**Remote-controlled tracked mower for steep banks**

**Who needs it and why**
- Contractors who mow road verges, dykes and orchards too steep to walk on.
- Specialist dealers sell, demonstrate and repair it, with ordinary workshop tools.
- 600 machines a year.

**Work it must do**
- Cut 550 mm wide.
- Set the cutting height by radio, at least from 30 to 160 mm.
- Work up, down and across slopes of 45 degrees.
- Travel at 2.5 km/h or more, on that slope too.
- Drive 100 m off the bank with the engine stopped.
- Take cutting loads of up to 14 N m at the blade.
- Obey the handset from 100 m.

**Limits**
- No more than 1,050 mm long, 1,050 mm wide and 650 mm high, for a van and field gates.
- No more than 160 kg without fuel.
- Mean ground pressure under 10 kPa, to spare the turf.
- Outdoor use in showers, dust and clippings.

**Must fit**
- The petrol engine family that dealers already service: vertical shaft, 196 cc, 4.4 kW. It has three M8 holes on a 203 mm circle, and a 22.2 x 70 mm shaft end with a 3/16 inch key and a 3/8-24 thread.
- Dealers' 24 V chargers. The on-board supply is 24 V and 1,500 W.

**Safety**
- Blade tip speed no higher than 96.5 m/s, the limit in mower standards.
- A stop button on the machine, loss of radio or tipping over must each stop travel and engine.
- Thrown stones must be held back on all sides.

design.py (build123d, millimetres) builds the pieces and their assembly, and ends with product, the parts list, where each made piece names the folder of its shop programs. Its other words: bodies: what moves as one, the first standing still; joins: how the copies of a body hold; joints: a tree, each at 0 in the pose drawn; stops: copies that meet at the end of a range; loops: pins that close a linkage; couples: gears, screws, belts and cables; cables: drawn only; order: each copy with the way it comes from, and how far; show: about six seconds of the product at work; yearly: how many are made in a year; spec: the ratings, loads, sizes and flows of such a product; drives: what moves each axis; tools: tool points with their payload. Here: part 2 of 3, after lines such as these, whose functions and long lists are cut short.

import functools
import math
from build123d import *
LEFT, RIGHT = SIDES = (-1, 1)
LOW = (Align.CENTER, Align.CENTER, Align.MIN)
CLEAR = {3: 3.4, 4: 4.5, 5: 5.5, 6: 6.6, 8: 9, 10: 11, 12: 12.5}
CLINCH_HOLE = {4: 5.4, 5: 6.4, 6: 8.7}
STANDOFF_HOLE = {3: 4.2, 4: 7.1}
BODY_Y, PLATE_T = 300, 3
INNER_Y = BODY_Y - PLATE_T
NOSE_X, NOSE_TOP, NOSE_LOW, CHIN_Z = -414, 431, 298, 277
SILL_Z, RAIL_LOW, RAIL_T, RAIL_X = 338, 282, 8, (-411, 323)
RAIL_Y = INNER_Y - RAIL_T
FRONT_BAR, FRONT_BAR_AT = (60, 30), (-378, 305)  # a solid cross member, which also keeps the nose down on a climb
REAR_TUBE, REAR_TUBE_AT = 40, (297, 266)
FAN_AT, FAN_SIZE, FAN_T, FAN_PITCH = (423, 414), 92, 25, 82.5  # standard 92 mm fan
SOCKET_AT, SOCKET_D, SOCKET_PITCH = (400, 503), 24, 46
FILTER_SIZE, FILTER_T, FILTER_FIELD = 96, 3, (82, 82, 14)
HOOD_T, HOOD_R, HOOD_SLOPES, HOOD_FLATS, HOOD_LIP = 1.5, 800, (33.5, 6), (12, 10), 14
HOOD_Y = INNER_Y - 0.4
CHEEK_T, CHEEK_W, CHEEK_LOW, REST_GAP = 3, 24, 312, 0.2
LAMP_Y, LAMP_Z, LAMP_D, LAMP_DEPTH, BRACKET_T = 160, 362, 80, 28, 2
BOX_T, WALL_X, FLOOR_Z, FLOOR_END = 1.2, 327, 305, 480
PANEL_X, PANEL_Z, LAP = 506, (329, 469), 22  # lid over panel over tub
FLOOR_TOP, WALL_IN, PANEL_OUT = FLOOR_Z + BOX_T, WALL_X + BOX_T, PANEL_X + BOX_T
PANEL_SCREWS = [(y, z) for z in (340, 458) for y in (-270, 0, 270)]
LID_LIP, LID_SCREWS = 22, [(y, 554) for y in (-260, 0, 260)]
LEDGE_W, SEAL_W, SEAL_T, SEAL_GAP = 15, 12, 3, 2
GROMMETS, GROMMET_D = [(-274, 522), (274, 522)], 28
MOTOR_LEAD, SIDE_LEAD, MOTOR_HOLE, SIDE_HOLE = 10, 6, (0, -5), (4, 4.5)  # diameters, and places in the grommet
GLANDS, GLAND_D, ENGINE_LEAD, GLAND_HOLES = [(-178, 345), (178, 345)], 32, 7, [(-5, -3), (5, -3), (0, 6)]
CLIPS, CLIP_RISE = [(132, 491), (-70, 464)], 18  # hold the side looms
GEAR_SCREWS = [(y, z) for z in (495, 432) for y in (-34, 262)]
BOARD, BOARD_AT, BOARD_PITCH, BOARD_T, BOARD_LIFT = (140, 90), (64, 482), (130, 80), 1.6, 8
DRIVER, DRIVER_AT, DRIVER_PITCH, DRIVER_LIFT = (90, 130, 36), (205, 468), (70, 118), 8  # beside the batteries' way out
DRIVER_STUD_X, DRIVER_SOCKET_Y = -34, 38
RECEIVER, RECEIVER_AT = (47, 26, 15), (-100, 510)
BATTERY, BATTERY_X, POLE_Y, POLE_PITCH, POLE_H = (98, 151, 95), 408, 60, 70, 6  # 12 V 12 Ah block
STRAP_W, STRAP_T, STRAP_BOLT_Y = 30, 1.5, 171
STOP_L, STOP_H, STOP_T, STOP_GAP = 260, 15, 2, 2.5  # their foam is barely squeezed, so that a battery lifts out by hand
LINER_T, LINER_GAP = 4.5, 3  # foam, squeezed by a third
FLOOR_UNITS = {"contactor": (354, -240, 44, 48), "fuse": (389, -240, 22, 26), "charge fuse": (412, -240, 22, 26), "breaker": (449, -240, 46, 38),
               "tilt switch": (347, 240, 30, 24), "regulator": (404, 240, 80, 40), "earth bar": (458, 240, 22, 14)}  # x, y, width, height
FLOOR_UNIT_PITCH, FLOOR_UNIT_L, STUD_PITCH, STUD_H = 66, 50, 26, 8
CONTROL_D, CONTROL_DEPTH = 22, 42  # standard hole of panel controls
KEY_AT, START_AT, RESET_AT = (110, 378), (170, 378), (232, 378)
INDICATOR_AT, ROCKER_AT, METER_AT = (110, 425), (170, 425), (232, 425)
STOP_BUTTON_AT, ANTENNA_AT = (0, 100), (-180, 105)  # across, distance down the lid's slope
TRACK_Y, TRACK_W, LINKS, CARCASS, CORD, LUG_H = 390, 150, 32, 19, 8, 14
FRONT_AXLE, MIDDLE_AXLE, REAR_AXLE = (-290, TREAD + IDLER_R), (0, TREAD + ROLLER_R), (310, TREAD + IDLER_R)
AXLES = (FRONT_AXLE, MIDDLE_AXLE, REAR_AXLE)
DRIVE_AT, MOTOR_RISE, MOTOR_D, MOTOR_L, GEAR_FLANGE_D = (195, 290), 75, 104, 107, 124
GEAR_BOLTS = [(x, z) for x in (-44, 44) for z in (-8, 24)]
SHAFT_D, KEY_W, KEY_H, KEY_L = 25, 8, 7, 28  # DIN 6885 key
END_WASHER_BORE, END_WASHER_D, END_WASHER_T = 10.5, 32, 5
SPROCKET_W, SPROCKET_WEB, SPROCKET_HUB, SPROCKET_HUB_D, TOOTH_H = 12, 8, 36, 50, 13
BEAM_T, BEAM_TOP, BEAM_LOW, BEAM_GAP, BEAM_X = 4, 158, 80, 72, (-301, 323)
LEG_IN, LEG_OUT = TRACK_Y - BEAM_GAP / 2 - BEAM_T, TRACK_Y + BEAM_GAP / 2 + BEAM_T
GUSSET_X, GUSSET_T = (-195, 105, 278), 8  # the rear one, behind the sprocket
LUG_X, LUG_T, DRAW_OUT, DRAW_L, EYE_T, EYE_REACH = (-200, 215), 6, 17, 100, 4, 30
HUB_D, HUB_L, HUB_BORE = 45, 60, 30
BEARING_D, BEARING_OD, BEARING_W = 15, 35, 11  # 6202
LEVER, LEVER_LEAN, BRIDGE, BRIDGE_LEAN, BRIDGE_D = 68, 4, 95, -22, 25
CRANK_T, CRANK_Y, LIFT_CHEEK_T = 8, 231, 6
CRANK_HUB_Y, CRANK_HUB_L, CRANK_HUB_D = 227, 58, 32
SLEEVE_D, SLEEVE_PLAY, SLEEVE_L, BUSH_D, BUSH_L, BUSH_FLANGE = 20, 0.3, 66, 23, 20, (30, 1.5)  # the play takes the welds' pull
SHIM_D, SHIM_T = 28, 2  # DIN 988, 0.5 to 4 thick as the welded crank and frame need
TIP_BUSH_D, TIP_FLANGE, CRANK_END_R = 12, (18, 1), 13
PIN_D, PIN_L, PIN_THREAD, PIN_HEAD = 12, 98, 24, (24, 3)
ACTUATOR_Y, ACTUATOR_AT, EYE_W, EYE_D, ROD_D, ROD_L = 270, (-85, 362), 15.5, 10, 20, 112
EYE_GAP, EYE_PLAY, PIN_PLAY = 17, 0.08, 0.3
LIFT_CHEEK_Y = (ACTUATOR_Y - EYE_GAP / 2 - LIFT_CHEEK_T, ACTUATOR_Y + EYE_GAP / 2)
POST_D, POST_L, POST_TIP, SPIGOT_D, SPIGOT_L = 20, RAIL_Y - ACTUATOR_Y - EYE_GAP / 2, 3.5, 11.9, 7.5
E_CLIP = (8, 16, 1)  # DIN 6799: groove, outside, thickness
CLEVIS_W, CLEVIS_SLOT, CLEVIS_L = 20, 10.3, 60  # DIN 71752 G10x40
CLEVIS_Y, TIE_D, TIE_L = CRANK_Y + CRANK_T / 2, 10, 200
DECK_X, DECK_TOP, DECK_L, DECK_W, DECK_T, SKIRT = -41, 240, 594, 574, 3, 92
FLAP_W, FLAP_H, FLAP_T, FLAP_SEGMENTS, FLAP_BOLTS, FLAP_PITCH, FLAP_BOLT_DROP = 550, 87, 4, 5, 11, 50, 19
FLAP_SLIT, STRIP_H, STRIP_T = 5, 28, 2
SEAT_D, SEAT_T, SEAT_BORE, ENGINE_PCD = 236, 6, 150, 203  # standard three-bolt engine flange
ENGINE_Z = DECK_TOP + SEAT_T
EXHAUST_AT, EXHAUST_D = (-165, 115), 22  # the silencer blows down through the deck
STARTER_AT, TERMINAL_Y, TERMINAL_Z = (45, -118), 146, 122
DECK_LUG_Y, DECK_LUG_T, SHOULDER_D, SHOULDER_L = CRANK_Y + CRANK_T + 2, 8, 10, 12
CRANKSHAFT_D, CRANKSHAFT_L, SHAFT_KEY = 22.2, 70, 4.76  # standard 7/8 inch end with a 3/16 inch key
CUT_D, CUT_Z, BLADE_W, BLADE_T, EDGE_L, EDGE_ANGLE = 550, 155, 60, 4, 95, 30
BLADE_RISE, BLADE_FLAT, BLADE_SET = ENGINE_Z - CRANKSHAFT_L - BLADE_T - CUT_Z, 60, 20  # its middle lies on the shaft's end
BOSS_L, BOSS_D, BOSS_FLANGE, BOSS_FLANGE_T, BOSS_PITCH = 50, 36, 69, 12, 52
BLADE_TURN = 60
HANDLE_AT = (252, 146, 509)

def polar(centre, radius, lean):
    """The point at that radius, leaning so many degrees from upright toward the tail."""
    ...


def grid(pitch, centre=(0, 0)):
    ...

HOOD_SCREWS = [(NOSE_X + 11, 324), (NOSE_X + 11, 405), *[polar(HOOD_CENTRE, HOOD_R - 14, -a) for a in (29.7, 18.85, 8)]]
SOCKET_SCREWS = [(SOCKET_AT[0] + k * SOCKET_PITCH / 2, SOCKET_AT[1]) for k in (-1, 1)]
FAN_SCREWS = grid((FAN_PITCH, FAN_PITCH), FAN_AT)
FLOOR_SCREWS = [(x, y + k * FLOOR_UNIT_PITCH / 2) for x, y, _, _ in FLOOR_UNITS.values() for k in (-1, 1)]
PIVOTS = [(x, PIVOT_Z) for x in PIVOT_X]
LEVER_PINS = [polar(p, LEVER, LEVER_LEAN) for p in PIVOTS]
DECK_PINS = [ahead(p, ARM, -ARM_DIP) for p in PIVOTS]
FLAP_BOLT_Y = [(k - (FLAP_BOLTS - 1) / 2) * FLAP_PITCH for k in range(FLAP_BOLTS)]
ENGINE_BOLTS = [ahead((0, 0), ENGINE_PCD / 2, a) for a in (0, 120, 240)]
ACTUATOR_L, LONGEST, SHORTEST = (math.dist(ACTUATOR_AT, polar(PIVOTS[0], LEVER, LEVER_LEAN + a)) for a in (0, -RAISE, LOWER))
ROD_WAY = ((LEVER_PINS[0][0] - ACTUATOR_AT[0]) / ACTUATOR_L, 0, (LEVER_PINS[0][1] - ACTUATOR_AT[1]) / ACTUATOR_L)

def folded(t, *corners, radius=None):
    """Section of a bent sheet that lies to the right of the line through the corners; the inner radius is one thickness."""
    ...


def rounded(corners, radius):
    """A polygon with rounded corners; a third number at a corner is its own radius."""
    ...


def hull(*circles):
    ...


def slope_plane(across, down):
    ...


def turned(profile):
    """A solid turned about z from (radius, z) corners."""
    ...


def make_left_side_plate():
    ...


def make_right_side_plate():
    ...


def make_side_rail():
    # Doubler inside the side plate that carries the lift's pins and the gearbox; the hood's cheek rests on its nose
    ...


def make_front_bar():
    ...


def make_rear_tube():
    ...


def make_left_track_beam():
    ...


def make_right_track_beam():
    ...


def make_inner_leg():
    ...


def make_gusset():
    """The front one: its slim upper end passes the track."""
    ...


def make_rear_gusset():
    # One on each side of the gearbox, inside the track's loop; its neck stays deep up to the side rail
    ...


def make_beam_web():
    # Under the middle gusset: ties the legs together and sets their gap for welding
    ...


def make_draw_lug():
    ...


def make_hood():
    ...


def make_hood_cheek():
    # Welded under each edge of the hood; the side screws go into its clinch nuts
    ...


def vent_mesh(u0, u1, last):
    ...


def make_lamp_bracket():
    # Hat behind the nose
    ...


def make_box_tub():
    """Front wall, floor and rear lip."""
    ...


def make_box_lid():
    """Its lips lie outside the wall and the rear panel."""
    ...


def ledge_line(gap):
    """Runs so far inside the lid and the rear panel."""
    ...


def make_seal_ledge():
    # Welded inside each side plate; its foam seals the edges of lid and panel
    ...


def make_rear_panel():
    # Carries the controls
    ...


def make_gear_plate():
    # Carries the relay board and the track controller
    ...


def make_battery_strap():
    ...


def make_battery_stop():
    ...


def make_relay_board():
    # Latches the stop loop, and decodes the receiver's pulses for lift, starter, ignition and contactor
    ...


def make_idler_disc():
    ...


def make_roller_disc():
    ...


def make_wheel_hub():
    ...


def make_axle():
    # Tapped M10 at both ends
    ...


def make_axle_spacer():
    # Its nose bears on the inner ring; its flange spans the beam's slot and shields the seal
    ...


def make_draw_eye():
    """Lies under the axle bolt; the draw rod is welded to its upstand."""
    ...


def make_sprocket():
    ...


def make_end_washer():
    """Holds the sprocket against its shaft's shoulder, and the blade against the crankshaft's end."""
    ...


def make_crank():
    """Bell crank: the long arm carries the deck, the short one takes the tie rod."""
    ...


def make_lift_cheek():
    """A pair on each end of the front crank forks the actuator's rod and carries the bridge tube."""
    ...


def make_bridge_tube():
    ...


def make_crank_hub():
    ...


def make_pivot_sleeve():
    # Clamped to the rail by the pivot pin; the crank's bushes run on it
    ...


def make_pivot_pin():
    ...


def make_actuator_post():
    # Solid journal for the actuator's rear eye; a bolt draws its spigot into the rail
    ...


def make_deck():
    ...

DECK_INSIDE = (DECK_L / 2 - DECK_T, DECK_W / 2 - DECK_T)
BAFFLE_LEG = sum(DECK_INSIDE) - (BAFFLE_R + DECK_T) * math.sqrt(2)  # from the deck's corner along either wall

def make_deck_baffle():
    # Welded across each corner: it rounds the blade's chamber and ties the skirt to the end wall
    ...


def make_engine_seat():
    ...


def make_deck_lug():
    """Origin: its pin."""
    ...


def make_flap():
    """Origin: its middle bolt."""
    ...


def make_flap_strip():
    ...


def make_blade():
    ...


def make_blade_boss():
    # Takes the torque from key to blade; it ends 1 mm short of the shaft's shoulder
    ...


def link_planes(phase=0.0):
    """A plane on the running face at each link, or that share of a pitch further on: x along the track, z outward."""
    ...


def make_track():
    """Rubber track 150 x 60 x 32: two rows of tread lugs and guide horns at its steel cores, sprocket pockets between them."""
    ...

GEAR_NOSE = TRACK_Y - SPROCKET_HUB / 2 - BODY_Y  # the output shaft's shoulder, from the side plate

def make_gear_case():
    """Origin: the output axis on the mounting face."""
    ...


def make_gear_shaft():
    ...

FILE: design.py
def make_motor_can():
    return turned([(0, 0), (MOTOR_D / 2 - 1, 0), (MOTOR_D / 2 - 1, 18 - MOTOR_L), (0, 18 - MOTOR_L)])


def make_motor_cap():
    """Covers brushes and brake."""
    r = MOTOR_D / 2
    return turned([(0, 18 - MOTOR_L), (r, 18 - MOTOR_L), (r, 13 - MOTOR_L), (r - 1, 12.5 - MOTOR_L), (r, 12 - MOTOR_L), (r, 3 - MOTOR_L), (r - 3, -MOTOR_L), (0, -MOTOR_L)])


def key(width, height, length):
    with BuildPart() as part:
        with BuildSketch(Plane.YZ):
            SlotOverall(length, width, rotation=90)
        extrude(amount=height)
    return part.part


ACTUATOR_NOSE, ACTUATOR_GEAR, ACTUATOR_MOTOR, ACTUATOR_CAN = 138, (13, 36), 40, 76


def make_actuator_case():
    """Origin: the rear eye; the rod runs along x. The screw's nut only pushes the rod, which stops at both ends of the bore."""
    with BuildPart() as case:
        with BuildSketch(Plane.YZ.offset(ACTUATOR_GEAR[0])), Locations((0, ACTUATOR_MOTOR / 2)):
            RectangleRounded(38, ACTUATOR_MOTOR + 38, 14)
        extrude(amount=ACTUATOR_GEAR[1] - ACTUATOR_GEAR[0])
        with BuildSketch(Plane.YZ.offset(ACTUATOR_GEAR[0] + 8)), Locations((0, ACTUATOR_MOTOR / 2)):  # the gear cover's seam
            Rectangle(40, ACTUATOR_MOTOR + 40)
            RectangleRounded(36.6, ACTUATOR_MOTOR + 36.6, 13.3, mode=Mode.SUBTRACT)
        extrude(amount=1, mode=Mode.SUBTRACT)
        with BuildSketch(Plane.YZ.offset(ACTUATOR_GEAR[1])):
            RectangleRounded(31, 38, 8)
            with GridLocations(31, 20, 2, 2):  # flutes of the extruded tube
                Circle(0.8, mode=Mode.SUBTRACT)
        extrude(amount=ACTUATOR_NOSE - 12 - ACTUATOR_GEAR[1])
        with BuildSketch(Plane.XZ):
            SlotCenterPoint((7, 0), (0, 0), 18)
            Circle(EYE_D / 2, mode=Mode.SUBTRACT)
        extrude(amount=EYE_W / 2, both=True)
        with Locations(Plane.YZ.offset(SHORTEST - ROD_L)):
            Cylinder(12.2, LONGEST - SHORTEST + 20, align=LOW, mode=Mode.SUBTRACT)
            Cylinder(ROD_D / 2 + 0.1, ROD_L, align=LOW, mode=Mode.SUBTRACT)
    return case.part


def make_actuator_nose():
    with BuildPart() as nose:
        with BuildSketch(Plane.YZ.offset(ACTUATOR_NOSE - 12)):
            RectangleRounded(31, 38, 8)
            Circle(ROD_D / 2 + 0.1, mode=Mode.SUBTRACT)
        extrude(amount=12)
    return nose.part


def make_actuator_motor():
    with BuildPart() as can:
        with Locations(Plane.YZ.offset(ACTUATOR_GEAR[1]) * Pos(0, ACTUATOR_MOTOR)):
            Cylinder(19, ACTUATOR_CAN, align=LOW)
    return can.part


def make_actuator_cap():
    with BuildPart() as cap:
        with Locations(Plane.YZ.offset(ACTUATOR_GEAR[1] + ACTUATOR_CAN) * Pos(0, ACTUATOR_MOTOR)):
            add(turned([(0, 0), (19, 0), (19, 6), (17, 8), (7, 8), (7, 12), (0, 12)]))
            with Locations((0, 0, 8)), PolarLocations(13, 2, 90):  # heads of the tie screws
                add(pan_screw(3, 4))
    return cap.part


def make_actuator_rod():
    """Origin: its eye."""
    with BuildPart() as rod:
        with Locations(Plane.YZ):
            add(turned([(0, -ROD_L), (12, -ROD_L), (12, 20 - ROD_L), (ROD_D / 2, 20 - ROD_L), (ROD_D / 2, 8), (ROD_D / 2 - 2, 10), (0, 10)]))
        with Locations(*[(-2, s * (EYE_W / 2 + 2)) for s in SIDES]):
            Box(28, 4, ROD_D, mode=Mode.SUBTRACT)
        with Locations(Plane.XZ):
            Hole(EYE_D / 2)
    return rod.part


def make_engine_block():
    # Origin: the crankshaft on the mounting face; the head points to -x; the hood hides most of it
    with BuildPart() as block:
        Cylinder(SEAT_D / 2 - 3, 16, align=LOW)
        add(turned([(0, 0), (84, 0), (102, 50), (106, 50), (106, 58), (100, 58), (100, 135), (0, 135)]))
        with BuildSketch(Plane.YZ.offset(-80)), Locations((0, 76)):  # barrel
            RectangleRounded(84, 84, 25)
        extrude(amount=-150)
        for k in range(9):  # fins
            with BuildSketch(Plane.YZ.offset(-112 - 10 * k)), Locations((0, 76)):
                RectangleRounded(116, 108, 14)
            extrude(amount=-3)
        with BuildSketch(Plane.YZ.offset(-202)), Locations((0, 76)):  # head
            RectangleRounded(120, 104, 18)
        extrude(amount=-30)
        with BuildSketch(Plane.YZ.offset(-232)), Locations((-12, 82)):  # rocker cover
            RectangleRounded(78, 72, 14)
        extrude(amount=-18, taper=10)
        with Locations(Plane.YZ.offset(-235)), Locations((40, 40), (-22, 36), (-46, 38)):  # head bolts
            Cylinder(6, 8)
        with Locations(Plane.YZ.offset(-250) * Pos(-12, 82)), GridLocations(52, 46, 2, 2):  # the cover's screws
            Cylinder(4.5, 8)
        with Locations(Plane.YZ.offset(-238) * Pos(42, 100)):  # spark plug
            Cylinder(7, 24)
        with Locations((-175, -80, 58)):  # carburettor with its bowl
            Box(40, 50, 34)
            with Locations((0, -18, -22)):
                Cylinder(19, 46)
                with Locations(Plane.XZ * Pos(0, -8)):  # fuel solenoid, shut without current
                    Cylinder(9, 48, align=LOW)
        with Locations((*STARTER_AT, 92)):  # starter motor
            Cylinder(30, 86)
        with Locations((STARTER_AT[0], 0, TERMINAL_Z)):  # terminal blocks: starter and stop leads on the left, generator on the right
            Box(30, 2 * TERMINAL_Y, 24)
        with Locations(*ENGINE_BOLTS):
            Cylinder(4, 16, align=LOW, mode=Mode.SUBTRACT)
        Cylinder(12.6, 40, align=LOW, mode=Mode.SUBTRACT)
    return block.part


def make_engine_cowl():
    """Fan cowl over the flywheel's generator and brake, with recoil starter, air box, tank and the handle's guide."""
    hx, hy, hz = HANDLE_AT[0] - DECK_X, HANDLE_AT[1], HANDLE_AT[2] - ENGINE_Z
    with BuildPart() as cowl:
        loft([Pos(0, 0, z) * hull(((0, 0), r), ((nose, 0), 62)) for z, r, nose in [(135, 150, -158), (168, 150, -156), (205, 136, -118), (218, 118, -80)]], ruled=True)
        add(turned([(0, 216), (98, 216), (92, 240), (80, 246), (0, 246)]))
        with Locations((0, 0, 246)), PolarLocations(58, 16):
            Box(36, 8, 6, mode=Mode.SUBTRACT)
        with BuildSketch(Plane.XY.offset(80)), Locations((-150, -126)):  # air box
            RectangleRounded(104, 72, 16)
        extrude(amount=100)
        for depth, taper in ((-135, 4), (32, 25)):  # tank
            with BuildSketch(Plane.XY.offset(200)), Locations((198, 0)):
                RectangleRounded(180, 300, 45)
            extrude(amount=depth, taper=taper)
        with Locations((190, -60, 232)):  # filler cap
            Cylinder(30, 16, align=LOW)
        with Locations((hx - 55, hy - 14, 208)):  # guide arm
            Box(130, 14, 16)
        with Locations((hx, hy, 200)):
            Cylinder(13, 22, align=LOW)
            Cylinder(7, hz - 200, align=LOW)
        with Locations(Plane.XZ * Pos(hx, hz, -hy)):  # pull handle
            add(turned([(0, -34), (6, -34), (9, -29), (9, 29), (6, 34), (0, 34)]))
    return cowl.part


def make_silencer():
    with BuildPart() as silencer:
        with Locations((*EXHAUST_AT, 66)):
            Box(110, 84, 96)
        fillet(silencer.edges(), 16)
        with Locations((*EXHAUST_AT, 66)), GridLocations(16, 0, 5, 1):  # ribs of the heat guard
            Box(6, 88, 56)
        with Locations(Plane.XZ.offset(-60) * Pos(-216, 76) * Rot(180, 0, 0)):  # port
            Cylinder(11, 40, align=LOW)
        with Locations((*EXHAUST_AT, -SEAT_T - DECK_T - 6)):  # tail pipe with spark arrester
            Cylinder(EXHAUST_D / 2, 40, align=LOW)
            Cylinder(EXHAUST_D / 2 - 1.5, 40, align=LOW, mode=Mode.SUBTRACT)
    return silencer.part


SHAFT_SHOULDER = BOSS_L + 1 - CRANKSHAFT_L
BLADE_KEY_L, BLADE_BOLT = 32, 9.525  # 3/8-24


def make_crankshaft():
    r, end = CRANKSHAFT_D / 2, -CRANKSHAFT_L
    with BuildPart() as shaft:
        add(turned([(0, 39.8), (12.5, 39.8), (12.5, SHAFT_SHOULDER), (r, SHAFT_SHOULDER), (r, end + 1), (r - 1, end), (BLADE_BOLT / 2, end), (BLADE_BOLT / 2, end + 30),
                    (0, end + 30)]))
        with BuildSketch(Plane.YZ.offset(r - 2.7)), Locations((0, (SHAFT_SHOULDER + end) / 2)):
            SlotOverall(BLADE_KEY_L, SHAFT_KEY, rotation=90)
        extrude(amount=SHAFT_KEY, mode=Mode.SUBTRACT)
    return shaft.part


def make_lamp_housing():
    """Origin: the nose's outer face; tapped M6 at the back."""
    r, back = LAMP_D / 2, -HOOD_T - LAMP_DEPTH
    return turned([(3, back), (24, back), (r, -12), (r, 7), (r - 3, 7), (r - 3, -6), (0, -6), (0, back + 12), (3, back + 12)])


def make_lamp_reflector():
    with BuildPart() as reflector:
        Cylinder(LAMP_D / 2 - 3, 12)
        for radius, count in ((0, 1), (24, 8)):
            with Locations((0, 0, 6)), PolarLocations(radius, count):
                Cone(3, 10.5 if count == 1 else 8.8, 7, align=(Align.CENTER, Align.CENTER, Align.MAX), mode=Mode.SUBTRACT)
    return reflector.part


def make_lamp_lens():
    r = LAMP_D / 2
    with BuildPart() as lens:
        with BuildSketch(Plane.XZ):
            with BuildLine():
                Polyline((0, 14), (0, 6), (r - 3, 6), (r - 3, 7), (r, 7), (r - 1, 10))
                RadiusArc((r - 1, 10), (0, 14), -195)
            make_face()
        revolve(axis=Axis.Z)
    return lens.part


def make_battery():
    # This and the other units in the rear box have their catalogue sizes
    with BuildPart() as battery:
        Box(*BATTERY, align=LOW)
        fillet(battery.edges().filter_by(Plane.XY, reverse=True) + battery.edges().group_by(Axis.Z)[-1], 3)
        with Locations((0, POLE_Y, BATTERY[2])), GridLocations(POLE_PITCH, 0, 2, 1):
            Box(8, 12, POLE_H, align=LOW)
    return battery.part


def make_strap_liner():
    half, high = BATTERY[1] + LINER_GAP, BATTERY[2] + LINER_GAP
    with BuildPart() as liner:
        with BuildSketch(Plane.YZ):
            add(rounded([(-half, 30, 0), (LINER_T - half, 30, 0), (LINER_T - half, high - LINER_T), (half - LINER_T, high - LINER_T), (half - LINER_T, 30, 0),
                         (half, 30, 0), (half, high), (-half, high)], STRAP_T))
        extrude(amount=STRAP_W / 2 - 2.5, both=True)
    return liner.part


def make_lid_seal():
    with BuildPart() as seal:
        extrude(Plane.XZ * folded(SEAL_T, *ledge_line(SEAL_GAP - SEAL_T), radius=2 * BOX_T), SEAL_W / 2, both=True)
    return seal.part


def make_filter_frame():
    with BuildPart() as frame:
        with BuildSketch():
            RectangleRounded(FILTER_SIZE, FILTER_SIZE, 6)
            RectangleRounded(*FILTER_FIELD, mode=Mode.SUBTRACT)
            with GridLocations(FAN_PITCH, FAN_PITCH, 2, 2):
                Circle(CLEAR[4] / 2, mode=Mode.SUBTRACT)
        extrude(amount=FILTER_T)
    return frame.part


def make_filter_mesh():
    with BuildPart() as mesh:
        with BuildSketch():
            RectangleRounded(*FILTER_FIELD)
        extrude(amount=FILTER_T / 2)
    return mesh.part


def flanged_unit(size, flange, holes, d):
    """A case on a 3 mm base with fixing holes."""
    with BuildPart() as unit:
        Box(*size, align=LOW)
        fillet(unit.edges().filter_by(Axis.Z), 4)
        Box(*flange, 3, align=LOW)
        with Locations(*holes):
            Hole(d / 2)
    return unit.part


def floor_unit(name, fins=0):
    width, high = FLOOR_UNITS[name][2:]
    with BuildPart() as unit:
        add(flanged_unit((width, FLOOR_UNIT_L, high), (width, FLOOR_UNIT_PITCH + 14), [(0, k * FLOOR_UNIT_PITCH / 2) for k in (-1, 1)], CLEAR[5]))
        with Locations((0, 0, high)):
            for k in range(fins):  # they lie along the fan's draught
                with GridLocations(20 + 12 * k, 0, 2, 1):
                    Box(4, FLOOR_UNIT_L, high, mode=Mode.SUBTRACT)
            with GridLocations(0, STUD_PITCH, 1, 2):  # terminals
                Cylinder(4, STUD_H, align=LOW)
    return unit.part


def make_track_controller():
    with BuildPart() as unit:
        add(flanged_unit((DRIVER[0], DRIVER[1] - 26, DRIVER[2]), DRIVER[:2], grid(DRIVER_PITCH), CLEAR[4]))
        with Locations((12, 0, DRIVER[2])), GridLocations(0, 9, 1, 11):  # fins
            Box(66, 5, 20, mode=Mode.SUBTRACT)
        with Locations((DRIVER_STUD_X, 0, DRIVER[2])):
            with GridLocations(0, STUD_PITCH, 1, 2):  # supply terminals
                Cylinder(4, STUD_H, align=LOW)
            with GridLocations(0, 2 * DRIVER_SOCKET_Y, 1, 2):  # keyed sockets for motor and brake
                Box(14, 22, STUD_H, align=LOW)
    return unit.part


def make_receiver():
    with BuildPart() as receiver:
        Box(*RECEIVER, align=LOW)
        fillet(receiver.edges().filter_by(Axis.Z), 3)
    return receiver.part


def make_fan():
    with BuildPart() as fan:
        with BuildSketch():
            RectangleRounded(FAN_SIZE, FAN_SIZE, 5)
            Circle(FAN_SIZE / 2 - 2, mode=Mode.SUBTRACT)
            with GridLocations(FAN_PITCH, FAN_PITCH, 2, 2):
                Circle(CLEAR[4] / 2, mode=Mode.SUBTRACT)
            Circle(17)
        extrude(amount=FAN_T)
        with PolarLocations(30, 4):
            Box(30, 4, 3, align=LOW)
        with PolarLocations(0, 7), Locations(Pos(28, 0, 14) * Rot(35, 0, 0)):
            Box(26, 18, 1.5)
    return fan.part


def make_charge_socket():
    with BuildPart() as socket:
        with BuildSketch():
            add(hull(((-SOCKET_PITCH / 2, 0), 6), ((0, 0), 17)))
            add(hull(((SOCKET_PITCH / 2, 0), 6), ((0, 0), 17)))
            with GridLocations(SOCKET_PITCH, 0, 2, 1):
                Circle(CLEAR[4] / 2, mode=Mode.SUBTRACT)
        extrude(amount=3)
        add(turned([(0, -24), (SOCKET_D / 2, -24), (SOCKET_D / 2, 0), (15, 0), (15, 7), (13, 9), (0, 9)]))
        with Locations((0, 0, 4)), PolarLocations(16, 8, 22.5):  # the cap's flutes
            Cylinder(3, 6, align=LOW, mode=Mode.SUBTRACT)
        with Locations((0, 16, 0)):  # the cap's hinge
            Box(14, 8, 8, align=LOW)
    return socket.part


BUTTON_HEAD = [(14.5, 0), (14.5, 7), (11, 7), (11, 9), (0, 10)]


def panel_control(head):
    # A 22 mm control: head as (radius, z) corners, threaded neck, contact block, all drawn as one piece
    return turned([(0, -CONTROL_DEPTH), (10, -CONTROL_DEPTH), (10, -16), (CONTROL_D / 2, -16), (CONTROL_D / 2, 0), *head])


def make_meter():
    with BuildPart() as meter:
        Box(48, 29, 2, align=LOW)
        with Locations((0, 0, -10)):
            Box(45, 26, 20)
        with Locations(*[(s * 22.5, 0, -BOX_T - 2.1) for s in SIDES]):  # catches
            Box(1.4, 8, 4)
    return meter.part


def make_rocker():
    with BuildPart() as switch:
        Box(21, 15, 2, align=LOW)
        Box(16.6, 10, 4, align=LOW)
        with Locations((0, 0, -5.5)):
            Box(19, 12.7, 11)
        with Locations((0, 0, -14)):
            Box(7.8, 4.8, 6)
        with Locations(*[(s * 9.5, 0, -BOX_T - 2.1) for s in SIDES]):  # catches
            Box(1.4, 6, 4)
    return switch.part


def make_grommet():
    """Closed but for a tight hole for each lead."""
    r = GROMMET_D / 2
    with BuildPart() as grommet:
        add(turned([(0, -3), (r + 3, -3), (r + 3, 0), (r, 0), (r, BOX_T), (r + 1.5, BOX_T), (r, BOX_T + 3), (0, BOX_T + 3)]))
        with Locations(MOTOR_HOLE):
            Hole(MOTOR_LEAD / 2)
        with Locations(*[(s * SIDE_HOLE[0], SIDE_HOLE[1]) for s in SIDES]):
            Hole(SIDE_LEAD / 2)
    return grommet.part


def make_gland():
    """Grips three of the engine's leads, which move with the deck."""
    with BuildPart() as gland:
        add(hexagon(36, 6))
        add(turned([(0, -12), (GLAND_D / 2, -12), (GLAND_D / 2, 6), (17, 6), (17, 20), (13, 26), (0, 26)]))
        with Locations(*GLAND_HOLES):
            Hole(ENGINE_LEAD / 2)
    return gland.part


def make_loom_clip():
    with BuildPart() as clip:
        Box(25, 25, 2, align=LOW)
        Box(8, 4, CLIP_RISE - 8, align=LOW)
        with Locations(Plane.YZ * Pos(0, CLIP_RISE)):
            Cylinder(9, 8)
            Cylinder(7.5, 8, mode=Mode.SUBTRACT)
    return clip.part


def make_clevis():
    """Origin: its pin, which lies along z."""
    nose, fork, neck = 12, 40, 15
    with BuildPart() as clevis:
        with Locations((-nose, 0)):
            Box(nose + CLEVIS_L - neck, CLEVIS_W, CLEVIS_W, align=(Align.MIN, Align.CENTER, Align.CENTER))
        chamfer(clevis.edges().filter_by(Axis.Z).group_by(Axis.X)[0], 5)
        with Locations(Plane.YZ.offset(fork)):
            Cylinder(9, CLEVIS_L - fork, align=LOW)
            Cylinder(TIE_D / 2, CLEVIS_L - fork, align=LOW, mode=Mode.SUBTRACT)
        Box(2 * fork, CLEVIS_W + 2, CLEVIS_SLOT, mode=Mode.SUBTRACT)
        Hole(TIE_D / 2)
    return clevis.part


# ---------------------------------------------------------------- standard parts

HEX = {4: (7, 2.8, 3.2, 5), 6: (10, 4, 5.2, 7), 8: (13, 5.3, 6.8, 9.2), 10: (16, 6.4, 8.4, 11.4), 12: (18, 7.5, 10.8, 14.4)}  # flats, head, nut, lock nut
WASHER = {6: (6.4, 12, 1.6), 8: (8.4, 16, 1.6), 10: (10.5, 20, 2), 12: (13, 24, 2.5)}
SPRING_WASHER = {6: (6.4, 14, 1.5), 8: (8.4, 18, 2), 10: (10.5, 23, 2.5)}  # DIN 6796, drawn pressed flat
PAN = {3: (5.6, 2.4), 4: (8, 3.1), 5: (9.5, 3.7)}


def hexagon(flats, high, bore=0):
    with BuildPart() as part:
        with BuildSketch():
            RegularPolygon(flats / 2, 6, major_radius=False)
        extrude(amount=high)
        edge = min(flats * 0.06, high / 3)
        add(turned([(0, 0), (flats / 2, 0), (flats * 0.6, edge * 1.3), (flats * 0.6, high - edge * 1.3), (flats / 2, high), (0, high)]), mode=Mode.INTERSECT)
        if bore:
            Hole(bore / 2)
    return part.part


def ring(bore, d, z0, z1):
    return turned([(bore / 2, z0), (d / 2, z0), (d / 2, z1), (bore / 2, z1)])


@functools.cache
def bolt(d, length, head=None):
    with BuildPart() as part:
        add(hexagon(*(head or HEX[d][:2])))
        add(ring(0, d, -length, 0))
    return part.part


@functools.cache
def nut(d):
    return hexagon(HEX[d][0], HEX[d][2], d)


@functools.cache
def lock_nut(d):
    flats, _, high, whole = HEX[d]
    with BuildPart() as part:
        add(nut(d))
        add(turned([(d / 2, high), (flats * 0.47, high), (flats * 0.4, whole), (d / 2, whole)]))
    return part.part


@functools.cache
def washer(d):
    return ring(*WASHER[d][:2], 0, WASHER[d][2])


@functools.cache
def spring_washer(d):
    return ring(*SPRING_WASHER[d][:2], 0, SPRING_WASHER[d][2])


def e_clip():
    return ring(*E_CLIP[:2], 0, E_CLIP[2])


@functools.cache
def pan_screw(d, length):
    head, high = PAN[d]
    with BuildPart() as part:
        add(turned([(0, -length), (d / 2, -length), (d / 2, 0), (head / 2, 0), (head / 2, high * 0.45), (head * 0.3, high), (0, high)]))
        with Locations((0, 0, high)), PolarLocations(0, 2, 0, 180):
            Box(head / 2, d / 5, high, mode=Mode.SUBTRACT)
    return part.part


@functools.cache
def clinch_nut(d):
    body, high = {4: (7.9, 2), 5: (8.7, 2), 6: (11, 4)}[d]
    return turned([(d / 2, -0.9), (CLINCH_HOLE[d] / 2, -0.9), (CLINCH_HOLE[d] / 2, 0), (body / 2, 0), (body / 2, high), (d / 2, high)])


def make_shoulder_screw():
    """ISO 7379 10 x 12, M8; origin: the shoulder's seat."""
    with BuildPart() as screw:
        r = SHOULDER_D / 2 - 0.02
        add(turned([(0, -13), (4, -13), (4, 0), (r, 0), (r, SHOULDER_L), (8, SHOULDER_L), (8, SHOULDER_L + 7), (0, SHOULDER_L + 7)]))
        with BuildSketch(Plane.XY.offset(SHOULDER_L + 7)):
            RegularPolygon(2.5, 6, major_radius=False)
        extrude(amount=-4, mode=Mode.SUBTRACT)
    return screw.part


def clevis_pin(grip):
    """Headed 10 mm pin with a groove for an E-clip."""
    r, head, groove, far, end = EYE_D / 2 - 0.03, EYE_D / 2 + 2, E_CLIP[0] / 2, grip + E_CLIP[2] + 0.05, grip + 3.2
    return turned([(0, -end), (r - 0.5, -end), (r, 0.5 - end), (r, -far), (groove, -far), (groove, -grip), (r, -grip), (r, 0), (head, 0), (head, 2), (0, 2)])


def bush(bore, seat, length, flange):
    """Flanged polymer bush, oversize for a seat reamed H7."""
    r, tight = bore / 2, (seat + 0.045) / 2
    return turned([(r, -length), (tight, -length), (tight, 0), (flange[0] / 2, 0), (flange[0] / 2, flange[1]), (r, flange[1])])


# ---------------------------------------------------------------- places

def out(side, at, y):
    """At (x, z) on that side, y from the middle, with z pointing outward."""
    return Location(Plane((at[0], side * y, at[1]), x_dir=(-side, 0, 0), z_dir=(0, side, 0)))


def inward(side, at, y):
    return out(-side, at, -y)


def upright(side, y, t, at=(0, 0)):
    """A flat piece that is drawn as seen from the left, lying from y to y + t on that side."""
    return out(LEFT, at, y if side == LEFT else -y - t)


def rearward(x, at):
    return Location(Plane((x, *at), x_dir=(0, 1, 0), z_dir=(1, 0, 0)))


def forward(x, at):
    return Location(Plane((x, *at), x_dir=(0, -1, 0), z_dir=(-1, 0, 0)))


def up(lift):
    return Pos(0, 0, lift)


def under(depth):
    """The far side of that much work."""
    return Pos(0, 0, -depth) * Rot(180, 0, 0)


FIRST_POCKET = link_planes(0.5)[0].z_dir
TOOTH_TURN = math.degrees(math.atan2(FIRST_POCKET.Y, FIRST_POCKET.X))
CLEVIS_GRIP, FORK_GRIP = CLEVIS_W + 0.3, EYE_GAP + 2 * LIFT_CHEEK_T + 0.8
gussets = {x: [Location(Plane((x, s * BODY_Y, BEAM_TOP), (0, s, 0), (s, 0, 0))) for s in SIDES] for x in GUSSET_X}
wheel_faces = [out(s, a, TRACK_Y) * flip for s in SIDES for a in AXLES for flip in (under(0), up(0))]  # inner, outer
axle_ends = [place * up(BEAM_GAP / 2 + BEAM_T) for place in wheel_faces]
draw_eyes = [Location(Plane((a[0], s * TRACK_Y + k * (BEAM_GAP / 2 + BEAM_T), a[1]), x_dir=(way, 0, 0), z_dir=(0, k, 0)))
             for s in SIDES for a, way in ((FRONT_AXLE, 1), (REAR_AXLE, -1)) for k in (-s, s)]
draw_lugs = [Location(Plane((x, s * TRACK_Y + k * (BEAM_GAP / 2 + BEAM_T), FRONT_AXLE[1]), x_dir=(0, 0, -k), z_dir=(1, 0, 0)))
             for s in SIDES for x in LUG_X for k in (-s, s)]
draw_nuts = [lug * Pos(0, DRAW_OUT) * face for lug in draw_lugs for face in (under(LUG_T / 2), up(LUG_T / 2))]
axle_washers = [place * up(0 if k % 6 in (2, 3) else EYE_T) for k, place in enumerate(axle_ends)]
gearmotors = [out(s, DRIVE_AT, BODY_Y) for s in SIDES]
drive_shafts = [place * Rot(0, 0, TOOTH_TURN if s == LEFT else 180 - TOOTH_TURN) for s, place in zip(SIDES, gearmotors)]
gear_bolts = [place * Pos(*at) * under(PLATE_T + RAIL_T) for place in gearmotors for at in GEAR_BOLTS]
crank_hubs = [out(s, p, CRANK_HUB_Y) for s in SIDES for p in PIVOTS]
pivot_pins = [out(s, p, BODY_Y) for s in SIDES for p in PIVOTS]
pivot_nuts = [place * under(PLATE_T + RAIL_T + SLEEVE_L) for place in pivot_pins]
clevis_pins = [inward(s, p, CLEVIS_Y - CLEVIS_W / 2) for s in SIDES for p in LEVER_PINS]
deck_pins = [inward(s, p, DECK_LUG_Y) for s in SIDES for p in DECK_PINS]
actuators = [Location(Plane((ACTUATOR_AT[0], s * ACTUATOR_Y, ACTUATOR_AT[1]), x_dir=ROD_WAY, z_dir=(ROD_WAY[2], 0, -ROD_WAY[0]))) for s in SIDES]
posts = [inward(s, ACTUATOR_AT, RAIL_Y) for s in SIDES]

rod_pins = [out(s, LEVER_PINS[0], LIFT_CHEEK_Y[1] + LIFT_CHEEK_T) for s in SIDES]
baffles = [Location(Plane((DECK_X + k * (DECK_INSIDE[0] - BAFFLE_LEG / 2), s * (DECK_INSIDE[1] - BAFFLE_LEG / 2), DECK_TOP - DECK_T), (s, -k, 0), (-k, -s, 0)))
           for s in SIDES for k in (-1, 1)]
flap = forward(DECK_X - DECK_L / 2, (0, DECK_TOP - FLAP_BOLT_DROP))
flap_bolts = [flap * Pos(v, 0, FLAP_T + STRIP_T) for v in FLAP_BOLT_Y]
engine = Pos(DECK_X, 0, ENGINE_Z)
engine_bolts = [engine * Pos(*at) * under(SEAT_T + DECK_T) for at in ENGINE_BOLTS]
crankshaft = engine * Rot(0, 0, BLADE_TURN)
blade = Pos(DECK_X, 0, CUT_Z) * Rot(0, 0, BLADE_TURN)
blade_seat = blade * up(BLADE_RISE)
blade_bolts = [blade_seat * Pos(k * BOSS_PITCH / 2, 0) * under(0) for k in (-1, 1)]
end_bolts = [*[place * up(GEAR_NOSE + SPROCKET_HUB + END_WASHER_T) for place in drive_shafts], blade_seat * under(END_WASHER_T)]
hood_bolts = [out(s, at, BODY_Y) for s in SIDES for at in HOOD_SCREWS]
lamps = [forward(NOSE_X, (s * LAMP_Y, LAMP_Z)) for s in SIDES]
lamp_bolts = [place * under(HOOD_T + LAMP_DEPTH + BRACKET_T) for place in lamps]
strap_bolts = [Pos(BATTERY_X, s * STRAP_BOLT_Y, FLOOR_TOP + STRAP_T) for s in SIDES]
battery_stops = [face(BATTERY_X + k * (BATTERY[0] / 2 + STOP_GAP), (0, FLOOR_TOP + STOP_H / 2)) for face, k in ((forward, -1), (rearward, 1))]
floor_units = {name: Pos(x, y, FLOOR_TOP) for name, (x, y, _, _) in FLOOR_UNITS.items()}
ledges = [Pos(0, s * (INNER_Y - LEDGE_W / 2)) for s in SIDES]
panel_screws = [rearward(PANEL_OUT + BOX_T * (k > 2), at) for k, at in enumerate(PANEL_SCREWS)]
side_screws = [*[out(LEFT, at, BODY_Y + FILTER_T) for at in FAN_SCREWS], *[out(LEFT, at, BODY_Y + 3) for at in SOCKET_SCREWS]]
controls = [slope_plane(*STOP_BUTTON_AT).location, *[rearward(PANEL_OUT, at) for at in (KEY_AT, START_AT, RESET_AT, INDICATOR_AT)]]
glands = [forward(WALL_X, at) for at in GLANDS]
antenna = slope_plane(*ANTENNA_AT).location


def many(piece, places):
    return [place * piece for place in places]


def sprung(d, places):
    """The same places, on top of a spring washer."""
    return [place * up(SPRING_WASHER[d][2]) for place in places]


if __name__ == "__main__":
    assembly = Compound(children=[
        upright(LEFT, INNER_Y, 0) * make_left_side_plate(),  # Left side plate-1
        upright(RIGHT, INNER_Y, 0) * make_right_side_plate(),  # Right side plate-1
        *many(make_side_rail(), [upright(s, RAIL_Y, RAIL_T) for s in SIDES]),  # Side rail
        out(LEFT, FRONT_BAR_AT, 0) * make_front_bar(),  # Front bar-1
        out(LEFT, REAR_TUBE_AT, 0) * make_rear_tube(),  # Rear tube-1
        Pos(0, -TRACK_Y) * make_left_track_beam(),  # Left track beam-1
        Pos(0, TRACK_Y) * make_right_track_beam(),  # Right track beam-1
        *many(make_inner_leg(), [upright(s, LEG_IN, BEAM_T) for s in SIDES]),  # Inner leg
        *many(make_gusset(), gussets[GUSSET_X[0]]),  # Gusset
        *many(make_rear_gusset(), [gussets[x][s == RIGHT] for s in SIDES for x in GUSSET_X[1:]]),  # Rear gusset
        *many(make_beam_web(), [rearward(GUSSET_X[1], (s * TRACK_Y, BEAM_TOP - BEAM_T)) for s in SIDES]),  # Beam web
        *many(make_draw_lug(), draw_lugs),  # Draw lug
        Pos() * make_box_tub(),  # Box tub-1
        *many(make_battery_stop(), battery_stops),  # Battery stop
        *many(make_seal_ledge(), ledges),  # Seal ledge
        *many(clinch_nut(5), [rearward(WALL_IN, at) for at in LID_SCREWS]),  # Wall nut
        *many(clinch_nut(5), [place * under(2 * BOX_T) for place in panel_screws]),  # Lip nut
        *many(clinch_nut(5), [Pos(*at, FLOOR_Z) * under(0) for at in FLOOR_SCREWS]),  # Floor nut
        *many(clinch_nut(6), [place * under(STRAP_T + BOX_T) for place in strap_bolts]),  # Strap nut

        *many(make_wheel_hub(), wheel_faces[1::2]),  # Wheel hub
        *many(make_idler_disc(), [place for k, place in enumerate(wheel_faces) if k % 6 not in (2, 3)]),  # Idler disc
        *many(make_roller_disc(), [place for k, place in enumerate(wheel_faces) if k % 6 in (2, 3)]),  # Roller disc
        *many(ring(22, BEARING_OD, 0, BEARING_W), [place * up(HUB_L / 2 - BEARING_W) for place in wheel_faces]),  # Bearing outer ring
        *many(ring(BEARING_D, 21.4, 0, BEARING_W), [place * up(HUB_L / 2 - BEARING_W) for place in wheel_faces]),  # Bearing inner ring
        *many(make_axle(), wheel_faces[1::2]),  # Axle
        *many(make_axle_spacer(), [place * up(HUB_L / 2) for place in wheel_faces]),  # Axle spacer
        *many(make_draw_eye(), draw_eyes),  # Draw eye
        *many(ring(0, 10, -DRAW_L, 0), [place * Pos(EYE_REACH, 0, DRAW_OUT) * Rot(0, -90, 0) for place in draw_eyes]),  # Draw rod
        *many(washer(10), draw_nuts),  # Draw washer
        *many(nut(10), [place * up(WASHER[10][2]) for place in draw_nuts]),  # Draw nut
        *many(spring_washer(10), axle_washers),  # Axle washer
        *many(bolt(10, 25), sprung(10, axle_washers)),  # Axle bolt

        *many(make_gear_case(), gearmotors),  # Gear case
        *many(make_motor_can(), [place * Pos(0, MOTOR_RISE) for place in gearmotors]),  # Motor can
        *many(make_motor_cap(), [place * Pos(0, MOTOR_RISE) for place in gearmotors]),  # Motor cap
        *many(make_gear_shaft(), drive_shafts),  # Gear shaft
        *many(spring_washer(8), gear_bolts),  # Gear washer
        *many(bolt(8, 25), sprung(8, gear_bolts)),  # Gear bolt
        *many(key(KEY_W, KEY_H, KEY_L), [place * Pos(SHAFT_D / 2 - 4, 0, GEAR_NOSE + SPROCKET_HUB / 2 - 1) for place in drive_shafts]),  # Sprocket key
        *many(make_sprocket(), [place * up(TRACK_Y - BODY_Y) for place in drive_shafts]),  # Sprocket
        *many(make_end_washer(), [*[place * up(GEAR_NOSE + SPROCKET_HUB) for place in drive_shafts], blade_seat * under(0)]),  # End washer
        *many(spring_washer(10), end_bolts),  # End lock washer
        *many(bolt(10, 25), sprung(10, end_bolts[:2])),  # Sprocket bolt
        *many(make_track(), [upright(s, TRACK_Y, 0) for s in SIDES]),  # Track

        *many(make_crank(), [upright(s, CRANK_Y, CRANK_T, p) for s in SIDES for p in PIVOTS]),  # Crank
        *many(make_crank_hub(), crank_hubs),  # Crank hub
        *many(make_lift_cheek(), [upright(s, y, LIFT_CHEEK_T, PIVOTS[0]) for s in SIDES for y in LIFT_CHEEK_Y]),  # Lift cheek
        out(LEFT, polar(PIVOTS[0], BRIDGE, BRIDGE_LEAN), 0) * make_bridge_tube(),  # Bridge tube-1
        *many(bush(SLEEVE_D, BUSH_D, BUSH_L, BUSH_FLANGE), [place * end for place in crank_hubs for end in (under(0), up(CRANK_HUB_L))]),  # Crank bush
        *many(bush(SHOULDER_D + 0.02, TIP_BUSH_D, CRANK_T, TIP_FLANGE), [out(s, p, CRANK_Y + CRANK_T) for s in SIDES for p in DECK_PINS]),  # Tip bush
        *many(ring(SLEEVE_D, SHIM_D, 0, SHIM_T), [place for s in SIDES for p in PIVOTS for place in (out(s, p, RAIL_Y - SLEEVE_L), inward(s, p, RAIL_Y))]),  # Crank shim
        *many(make_pivot_sleeve(), [place * under(PLATE_T + RAIL_T) for place in pivot_pins]),  # Pivot sleeve
        *many(make_pivot_pin(), pivot_pins),  # Pivot pin
        *many(washer(PIN_D), pivot_nuts),  # Pivot washer
        *many(lock_nut(PIN_D), [place * up(WASHER[PIN_D][2]) for place in pivot_nuts]),  # Pivot nut
        *many(make_clevis(), [out(LEFT, p, -s * CLEVIS_Y) * Rot(0, 0, turn) for s in SIDES for p, turn in zip(LEVER_PINS, (0, 180))]),  # Clevis
        *many(ring(0, TIE_D, -TIE_L, 0), [rearward((LEVER_PINS[0][0] + LEVER_PINS[1][0] + TIE_L) / 2, (s * CLEVIS_Y, LEVER_PINS[0][1])) for s in SIDES]),  # Tie rod
        *many(nut(TIE_D), [face(p[0] + reach, (s * CLEVIS_Y, p[1])) for s in SIDES for face, p, reach in zip((rearward, forward), LEVER_PINS, (CLEVIS_L, -CLEVIS_L))]),  # Tie nut
        *many(clevis_pin(CLEVIS_GRIP), clevis_pins),  # Clevis pin
        *many(e_clip(), [place * under(CLEVIS_GRIP + 0.02) for place in clevis_pins]),  # Clevis clip
        *many(make_actuator_case(), actuators),  # Actuator case
        *many(make_actuator_nose(), actuators),  # Actuator nose
        *many(make_actuator_motor(), actuators),  # Actuator motor
        *many(make_actuator_cap(), actuators),  # Actuator cap
        *many(make_actuator_rod(), [place * Pos(ACTUATOR_L, 0) for place in actuators]),  # Actuator rod
        *many(make_actuator_post(), posts),  # Actuator post
        *many(e_clip(), [place * up(POST_L + EYE_GAP + 0.02) for place in posts]),  # Post clip
        *many(bolt(6, 12), [out(s, ACTUATOR_AT, BODY_Y) for s in SIDES]),  # Post bolt
        *many(clevis_pin(FORK_GRIP), rod_pins),  # Rod pin
        *many(e_clip(), [place * under(FORK_GRIP + 0.02) for place in rod_pins]),  # Rod clip

        Pos(DECK_X, 0, DECK_TOP) * make_deck(),  # Deck-1
        Pos(DECK_X, 0, DECK_TOP) * make_engine_seat(),  # Engine seat-1
        *many(make_deck_baffle(), baffles),  # Deck baffle
        *many(make_deck_lug(), [upright(s, DECK_LUG_Y, DECK_LUG_T, p) for s in SIDES for p in DECK_PINS]),  # Deck lug
        *many(make_shoulder_screw(), deck_pins),  # Shoulder screw
        *many(hexagon(13, 4, 8), [place * under(DECK_LUG_T) for place in deck_pins]),  # Shoulder nut
        flap * make_flap(),  # Flap-1
        flap * up(FLAP_T) * make_flap_strip(),  # Flap strip-1
        *many(washer(6), flap_bolts),  # Flap washer
        *many(bolt(6, 20), [place * up(WASHER[6][2]) for place in flap_bolts]),  # Flap bolt
        *many(lock_nut(6), [place * under(STRIP_T + FLAP_T + DECK_T) for place in flap_bolts]),  # Flap nut
        engine * make_engine_block(),  # Engine block-1
        engine * make_engine_cowl(),  # Engine cowl-1
        engine * make_silencer(),  # Silencer-1
        crankshaft * make_crankshaft(),  # Crankshaft-1
        *many(spring_washer(8), engine_bolts),  # Engine washer
        *many(bolt(8, 25), sprung(8, engine_bolts)),  # Engine bolt
        crankshaft * Pos(CRANKSHAFT_D / 2 - 2.7, 0, (SHAFT_SHOULDER - CRANKSHAFT_L) / 2) * key(SHAFT_KEY, SHAFT_KEY, BLADE_KEY_L),  # Blade key-1
        blade_seat * up(BLADE_T) * make_blade_boss(),  # Blade boss-1
        blade * make_blade(),  # Blade-1
        sprung(10, end_bolts)[2] * bolt(BLADE_BOLT, 38, (14.3, 6)),  # Centre bolt-1
        *many(spring_washer(8), blade_bolts),  # Blade washer
        *many(bolt(8, 16), sprung(8, blade_bolts)),  # Blade bolt

        Pos() * make_hood(),  # Hood-1
        *many(make_hood_cheek(), [upright(s, HOOD_Y - CHEEK_T, CHEEK_T) for s in SIDES]),  # Hood cheek
        *many(clinch_nut(6), [inward(s, at, HOOD_Y - CHEEK_T) for s in SIDES for at in HOOD_SCREWS]),  # Hood nut
        Pos() * vent_mesh(69, 268, 362),  # Left mesh-1
        Pos() * vent_mesh(-67, 67, 260),  # Centre mesh-1
        Pos() * vent_mesh(-268, -69, 362),  # Right mesh-1
        *many(make_lamp_bracket(), [place * under(HOOD_T) for place in lamps]),  # Lamp bracket
        *many(make_lamp_housing(), lamps),  # Lamp housing
        *many(make_lamp_reflector(), lamps),  # Lamp reflector
        *many(make_lamp_lens(), lamps),  # Lamp lens
        *many(spring_washer(6), lamp_bolts),  # Lamp washer
        *many(bolt(6, 12), sprung(6, lamp_bolts)),  # Lamp bolt
        *many(spring_washer(6), hood_bolts),  # Hood washer
        *many(bolt(6, 16), sprung(6, hood_bolts)),  # Hood bolt

        Pos() * make_box_lid(),  # Box lid-1
        *many(pan_screw(5, 8), [forward(WALL_X - BOX_T, at) for at in LID_SCREWS]),  # Lid screw
        rearward(PANEL_X, (0, 0)) * make_rear_panel(),  # Rear panel-1
        *many(pan_screw(5, 8), panel_screws),  # Panel screw
        *many(make_lid_seal(), ledges),  # Lid seal
        out(LEFT, FAN_AT, BODY_Y) * make_filter_frame(),  # Filter frame-1
        out(LEFT, FAN_AT, BODY_Y) * make_filter_mesh(),  # Filter mesh-1
        out(LEFT, SOCKET_AT, BODY_Y) * make_charge_socket(),  # Charge socket-1
        *many(clinch_nut(4), [inward(LEFT, at, INNER_Y) for at in FAN_SCREWS + SOCKET_SCREWS]),  # Side nut
        *many(pan_screw(4, 10), side_screws),  # Side screw
        inward(RIGHT, FAN_AT, INNER_Y) * make_fan(),  # Fan-1
        *many(pan_screw(4, 35), [out(RIGHT, at, BODY_Y) for at in FAN_SCREWS]),  # Fan screw
        *many(lock_nut(4), [inward(RIGHT, at, INNER_Y - FAN_T) for at in FAN_SCREWS]),  # Fan nut
        *many(make_grommet(), [rearward(WALL_X, at) for at in GROMMETS]),  # Grommet
        *many(make_gland(), glands),  # Gland
        *many(hexagon(41, 6, GLAND_D), [place * under(BOX_T) for place in glands]),  # Gland nut
        *many(make_loom_clip(), [inward(s, at, INNER_Y) for s in SIDES for at in CLIPS]),  # Loom clip
        *many(Box(STOP_L - 10, SEAL_W, SEAL_T), [place * up(-SEAL_T / 2) for place in battery_stops]),  # Stop liner
        *many(make_battery(), [Pos(BATTERY_X, s * BATTERY[1] / 2, FLOOR_TOP) * Rot(0, 0, 90 - 90 * s) for s in SIDES]),  # Battery
        Pos(BATTERY_X, 0, FLOOR_TOP) * make_battery_strap(),  # Battery strap-1
        Pos(BATTERY_X, 0, FLOOR_TOP) * make_strap_liner(),  # Strap liner-1
        *many(spring_washer(6), strap_bolts),  # Strap washer
        *many(bolt(6, 12), sprung(6, strap_bolts)),  # Strap bolt
        floor_units["contactor"] * floor_unit("contactor"),  # Contactor-1
        floor_units["fuse"] * floor_unit("fuse"),  # Fuse holder-1
        floor_units["charge fuse"] * floor_unit("charge fuse"),  # Charge fuse-1
        floor_units["breaker"] * floor_unit("breaker"),  # Breaker-1
        floor_units["tilt switch"] * floor_unit("tilt switch"),  # Tilt switch-1
        floor_units["regulator"] * floor_unit("regulator", fins=5),  # Regulator-1
        floor_units["earth bar"] * floor_unit("earth bar"),  # Earth bar-1
        *many(pan_screw(5, 8), [Pos(*at, FLOOR_TOP + 3) for at in FLOOR_SCREWS]),  # Floor screw
        rearward(WALL_IN, (0, 0)) * make_gear_plate(),  # Gear plate-1
        *many(clinch_nut(5), [rearward(WALL_IN + BOX_T, at) for at in GEAR_SCREWS]),  # Plate nut
        *many(pan_screw(5, 8), [forward(WALL_X, at) for at in GEAR_SCREWS]),  # Plate screw
        *many(ring(3, STANDOFF_HOLE[3], 0, BOARD_LIFT), [rearward(WALL_IN, at) for at in grid(BOARD_PITCH, BOARD_AT)]),  # Board standoff
        rearward(WALL_IN + BOARD_LIFT, BOARD_AT) * make_relay_board(),  # Relay board-1
        *many(pan_screw(3, 8), [rearward(WALL_IN + BOARD_LIFT + BOARD_T, at) for at in grid(BOARD_PITCH, BOARD_AT)]),  # Board screw
        *many(ring(4, STANDOFF_HOLE[4], 0, DRIVER_LIFT), [rearward(WALL_IN, at) for at in grid(DRIVER_PITCH, DRIVER_AT)]),  # Controller standoff
        rearward(WALL_IN + DRIVER_LIFT, DRIVER_AT) * make_track_controller(),  # Track controller-1
        *many(pan_screw(4, 10), [rearward(WALL_IN + DRIVER_LIFT + 3, at) for at in grid(DRIVER_PITCH, DRIVER_AT)]),  # Controller screw
        rearward(WALL_IN, RECEIVER_AT) * make_receiver(),  # Receiver-1
        controls[0] * panel_control([(15, 0), (15, 8), (10, 8), (10, 16), (20, 16), (20, 24), (14, 29), (0, 30)]),  # Stop button-1
        controls[1] * panel_control([(14.5, 0), (14.5, 6), (10, 10), (0, 10)]),  # Key switch-1
        controls[2] * panel_control(BUTTON_HEAD),  # Start button-1
        controls[3] * panel_control(BUTTON_HEAD),  # Reset button-1
        controls[4] * panel_control([(14.5, 0), (14.5, 4), (12, 8), (0, 10)]),  # Indicator-1
        *many(hexagon(27, 5, CONTROL_D), [place * under(BOX_T) for place in controls]),  # Control nut
        rearward(PANEL_OUT, ROCKER_AT) * Rot(0, 0, 90) * make_rocker(),  # Lamp switch-1
        rearward(PANEL_OUT, METER_AT) * make_meter(),  # Voltmeter-1
        antenna * turned([(0, -12), (4, -12), (4, 0), (7, 0), (7, 6), (5, 8), (4, 38), (0, 40)]),  # Antenna-1
        antenna * under(BOX_T) * hexagon(13, 4, 8),  # Antenna nut-1
    ])


# ---------------------------------------------------------------- the product

RED, BLACK, BRIGHT = "#d8101e paint", "black paint", "aluminium"
ZINC, YELLOW_ZINC, BLACK_ZINC = "zinc steel", "#b8964a zinc", "#202024 zinc"
S235, DC01, FREE = "mild steel S235", "steel DC01", "free-cutting steel 11SMnPb30"
GEARMOTOR = "geared DC motor 24 V 600 W, gearbox 37.5:1 with offset output and power-off brake"
ACTUATOR = "linear actuator 24 V 30 W, 1000 N, 10 mm/s, stroke 56, push only, self-locking to 4000 N, with limit switches"
ENGINE = "four-stroke petrol motor, vertical shaft, 196 cc 4.4 kW, governed to 3000 rpm, with 28 V 1500 W flywheel generator, power-off flywheel brake, fuel solenoid, electric and recoil start"
MESH, MESH_RED, MESHES = "expanded steel mesh 0.8 mm,", "#c8303c paint", ["Left mesh-1", "Centre mesh-1", "Right mesh-1"]
BEARING = "sealed ball bearing 6202-2RS, 15 x 35 x 11"
FILTER = "fan filter 92 mm, plastic frame with washable mesh"
LAMP = "round LED lamp 80 mm 24 V 9 W, with 2-pin plug"
SIDE_NAME = {LEFT: "left", RIGHT: "right"}
WHEELS = [f"{SIDE_NAME[s]} {wheel}" for s in SIDES for wheel in ("front idler", "roller", "rear idler")]
DISCS = [("Idler disc", 1), ("Roller disc", 1), ("Idler disc", 3), ("Idler disc", 5), ("Roller disc", 3), ("Idler disc", 7)]
X, Y, Z = (1, 0, 0), (0, 1, 0), (0, 0, 1)
FORE, DOWN = (-1, 0, 0), (0, 0, -1)


def made(name, material, finish, **more):
    return {name: {"folder": name.lower().replace(" ", "_"), "material": material, "finish": finish, **more}}


def standard(spec, *names, **more):
    return {name: {"bought": spec, **more} for name in names}


def unit(name, spec, material, finish, grams, **more):
    return {name: {"bought": spec, "material": material, "finish": finish, "grams": grams, **more}}


def spring_washers(d, *names, finish=ZINC):
    bore, outside, thick = SPRING_WASHER[d]
    grams = round(0.0062 * (outside ** 2 - bore ** 2) * thick, 1)
    return {name: {"bought": f"conical spring washer DIN 6796 M{d}", "material": "spring steel", "finish": finish, "grams": grams} for name in names}


def thread(d, pitch, start, end, male=False):
    return {"male": male, "d": d, "pitch": pitch, "from": start, "to": end}


def copies(name, count, first=1, step=1):
    return [f"{name}-{first + k * step}" for k in range(count)]


def of_side(name, side, count=1):
    """The copies on one side: the left ones are numbered first."""
    return copies(name, count, 1 + count * (side == RIGHT))


def joined(kind, base, *others):
    return [[other, base, kind] for other in others]


def put(names, way=None, travel=40, **more):
    return {"put": [names] if isinstance(names, str) else names, **({"from": way, "travel": travel} if way else {}), **more}


def across(side):
    return (0, side, 0)


def hinge(name, on, moves, at, y=0, **more):
    return {"name": name, "type": "hinge", "on": on, "moves": moves, "at": [at[0], y, at[1]], "axis": Y, **more}


def wheel_steps(k):
    """Discs and hub are welded and plated; then one bearing, the axle and the other bearing go in."""
    s, n = SIDES[k // 3], 2 * k + 1
    discs, bearing = copies(DISCS[k][0], 2, DISCS[k][1]), lambda i: [f"Bearing outer ring-{i}", f"Bearing inner ring-{i}"]
    return [{"group": WHEELS[k], "steps": [
        put(f"Wheel hub-{k + 1}"), put(discs[0], across(-s)), put(discs[1], across(s)), put(bearing(n), across(-s), 20),
        put(f"Axle-{k + 1}", across(s), 80), put(bearing(n + 1), across(s), 25), put(f"Axle spacer-{n}", across(-s), 15),
        put(f"Axle spacer-{n + 1}", across(s), 15)]}, put(f"@{WHEELS[k]}", DOWN, 150)]


def axle_steps(k):
    """For the inner and the outer end of a wheel's axle: draw bolt, washer and axle bolt."""
    s, steps = SIDES[k // 3], []
    for end, way in enumerate((across(-s), across(s))):
        if k % 3 != 1:
            n, to_axle = 4 * (k // 3) + k % 3 + end + 1, k % 3 - 1
            near, far = (2 * n - 1, 2 * n)[::-to_axle]
            steps += [{"group": f"draw bolt {n}", "steps": [put(f"Draw eye-{n}"), put(f"Draw rod-{n}", (-to_axle, 0, 0), 10),
                                                            put(f"Draw nut-{near}", (-to_axle, 0, 0), 60), put(f"Draw washer-{near}", (-to_axle, 0, 0), 60)]},
                      put(f"@draw bolt {n}", (to_axle, 0, 0), 55),
                      put(f"Draw washer-{far}", (-to_axle, 0, 0), 45), put(f"Draw nut-{far}", (-to_axle, 0, 0), 45)]
        steps += [put(f"Axle washer-{2 * k + end + 1}", way, 5), put(f"Axle bolt-{2 * k + end + 1}", way, 26)]
    return steps


def chassis_side_steps(s):
    name = SIDE_NAME[s].capitalize()
    return {"group": f"{SIDE_NAME[s]} side", "steps": [
        put(f"{name} track beam-1"), put(of_side("Beam web", s), DOWN), put(of_side("Inner leg", s), DOWN), put(of_side("Draw lug", s, 4)[0::2], across(-s), 10),
        put(of_side("Draw lug", s, 4)[1::2], across(s), 10), put(f"{name} side plate-1", across(-s)),
        *[put(copies("Side nut", 6), Y, 10)] * (s == LEFT), put(of_side("Gusset", s) + of_side("Rear gusset", s, 2), across(s)),
        put(of_side("Side rail", s) + of_side("Seal ledge", s), across(-s))]}


def drive_steps(s):
    motor = [n for part in ("Gear case", "Motor can", "Motor cap", "Gear shaft") for n in of_side(part, s)]
    keyway = tuple((drive_shafts[s == RIGHT] * Pos(1, 0)).position - drive_shafts[s == RIGHT].position)
    return [put(motor, across(s), 120), put(of_side("Gear washer", s, 4), across(-s), 10), put(of_side("Gear bolt", s, 4), across(-s), 25),
            put(of_side("Sprocket key", s), keyway, 10), put(of_side("Sprocket", s), across(s), 45),
            put(of_side("End washer", s), across(s), 10), put(of_side("End lock washer", s), across(s), 10), put(of_side("Sprocket bolt", s), across(s), 30)]
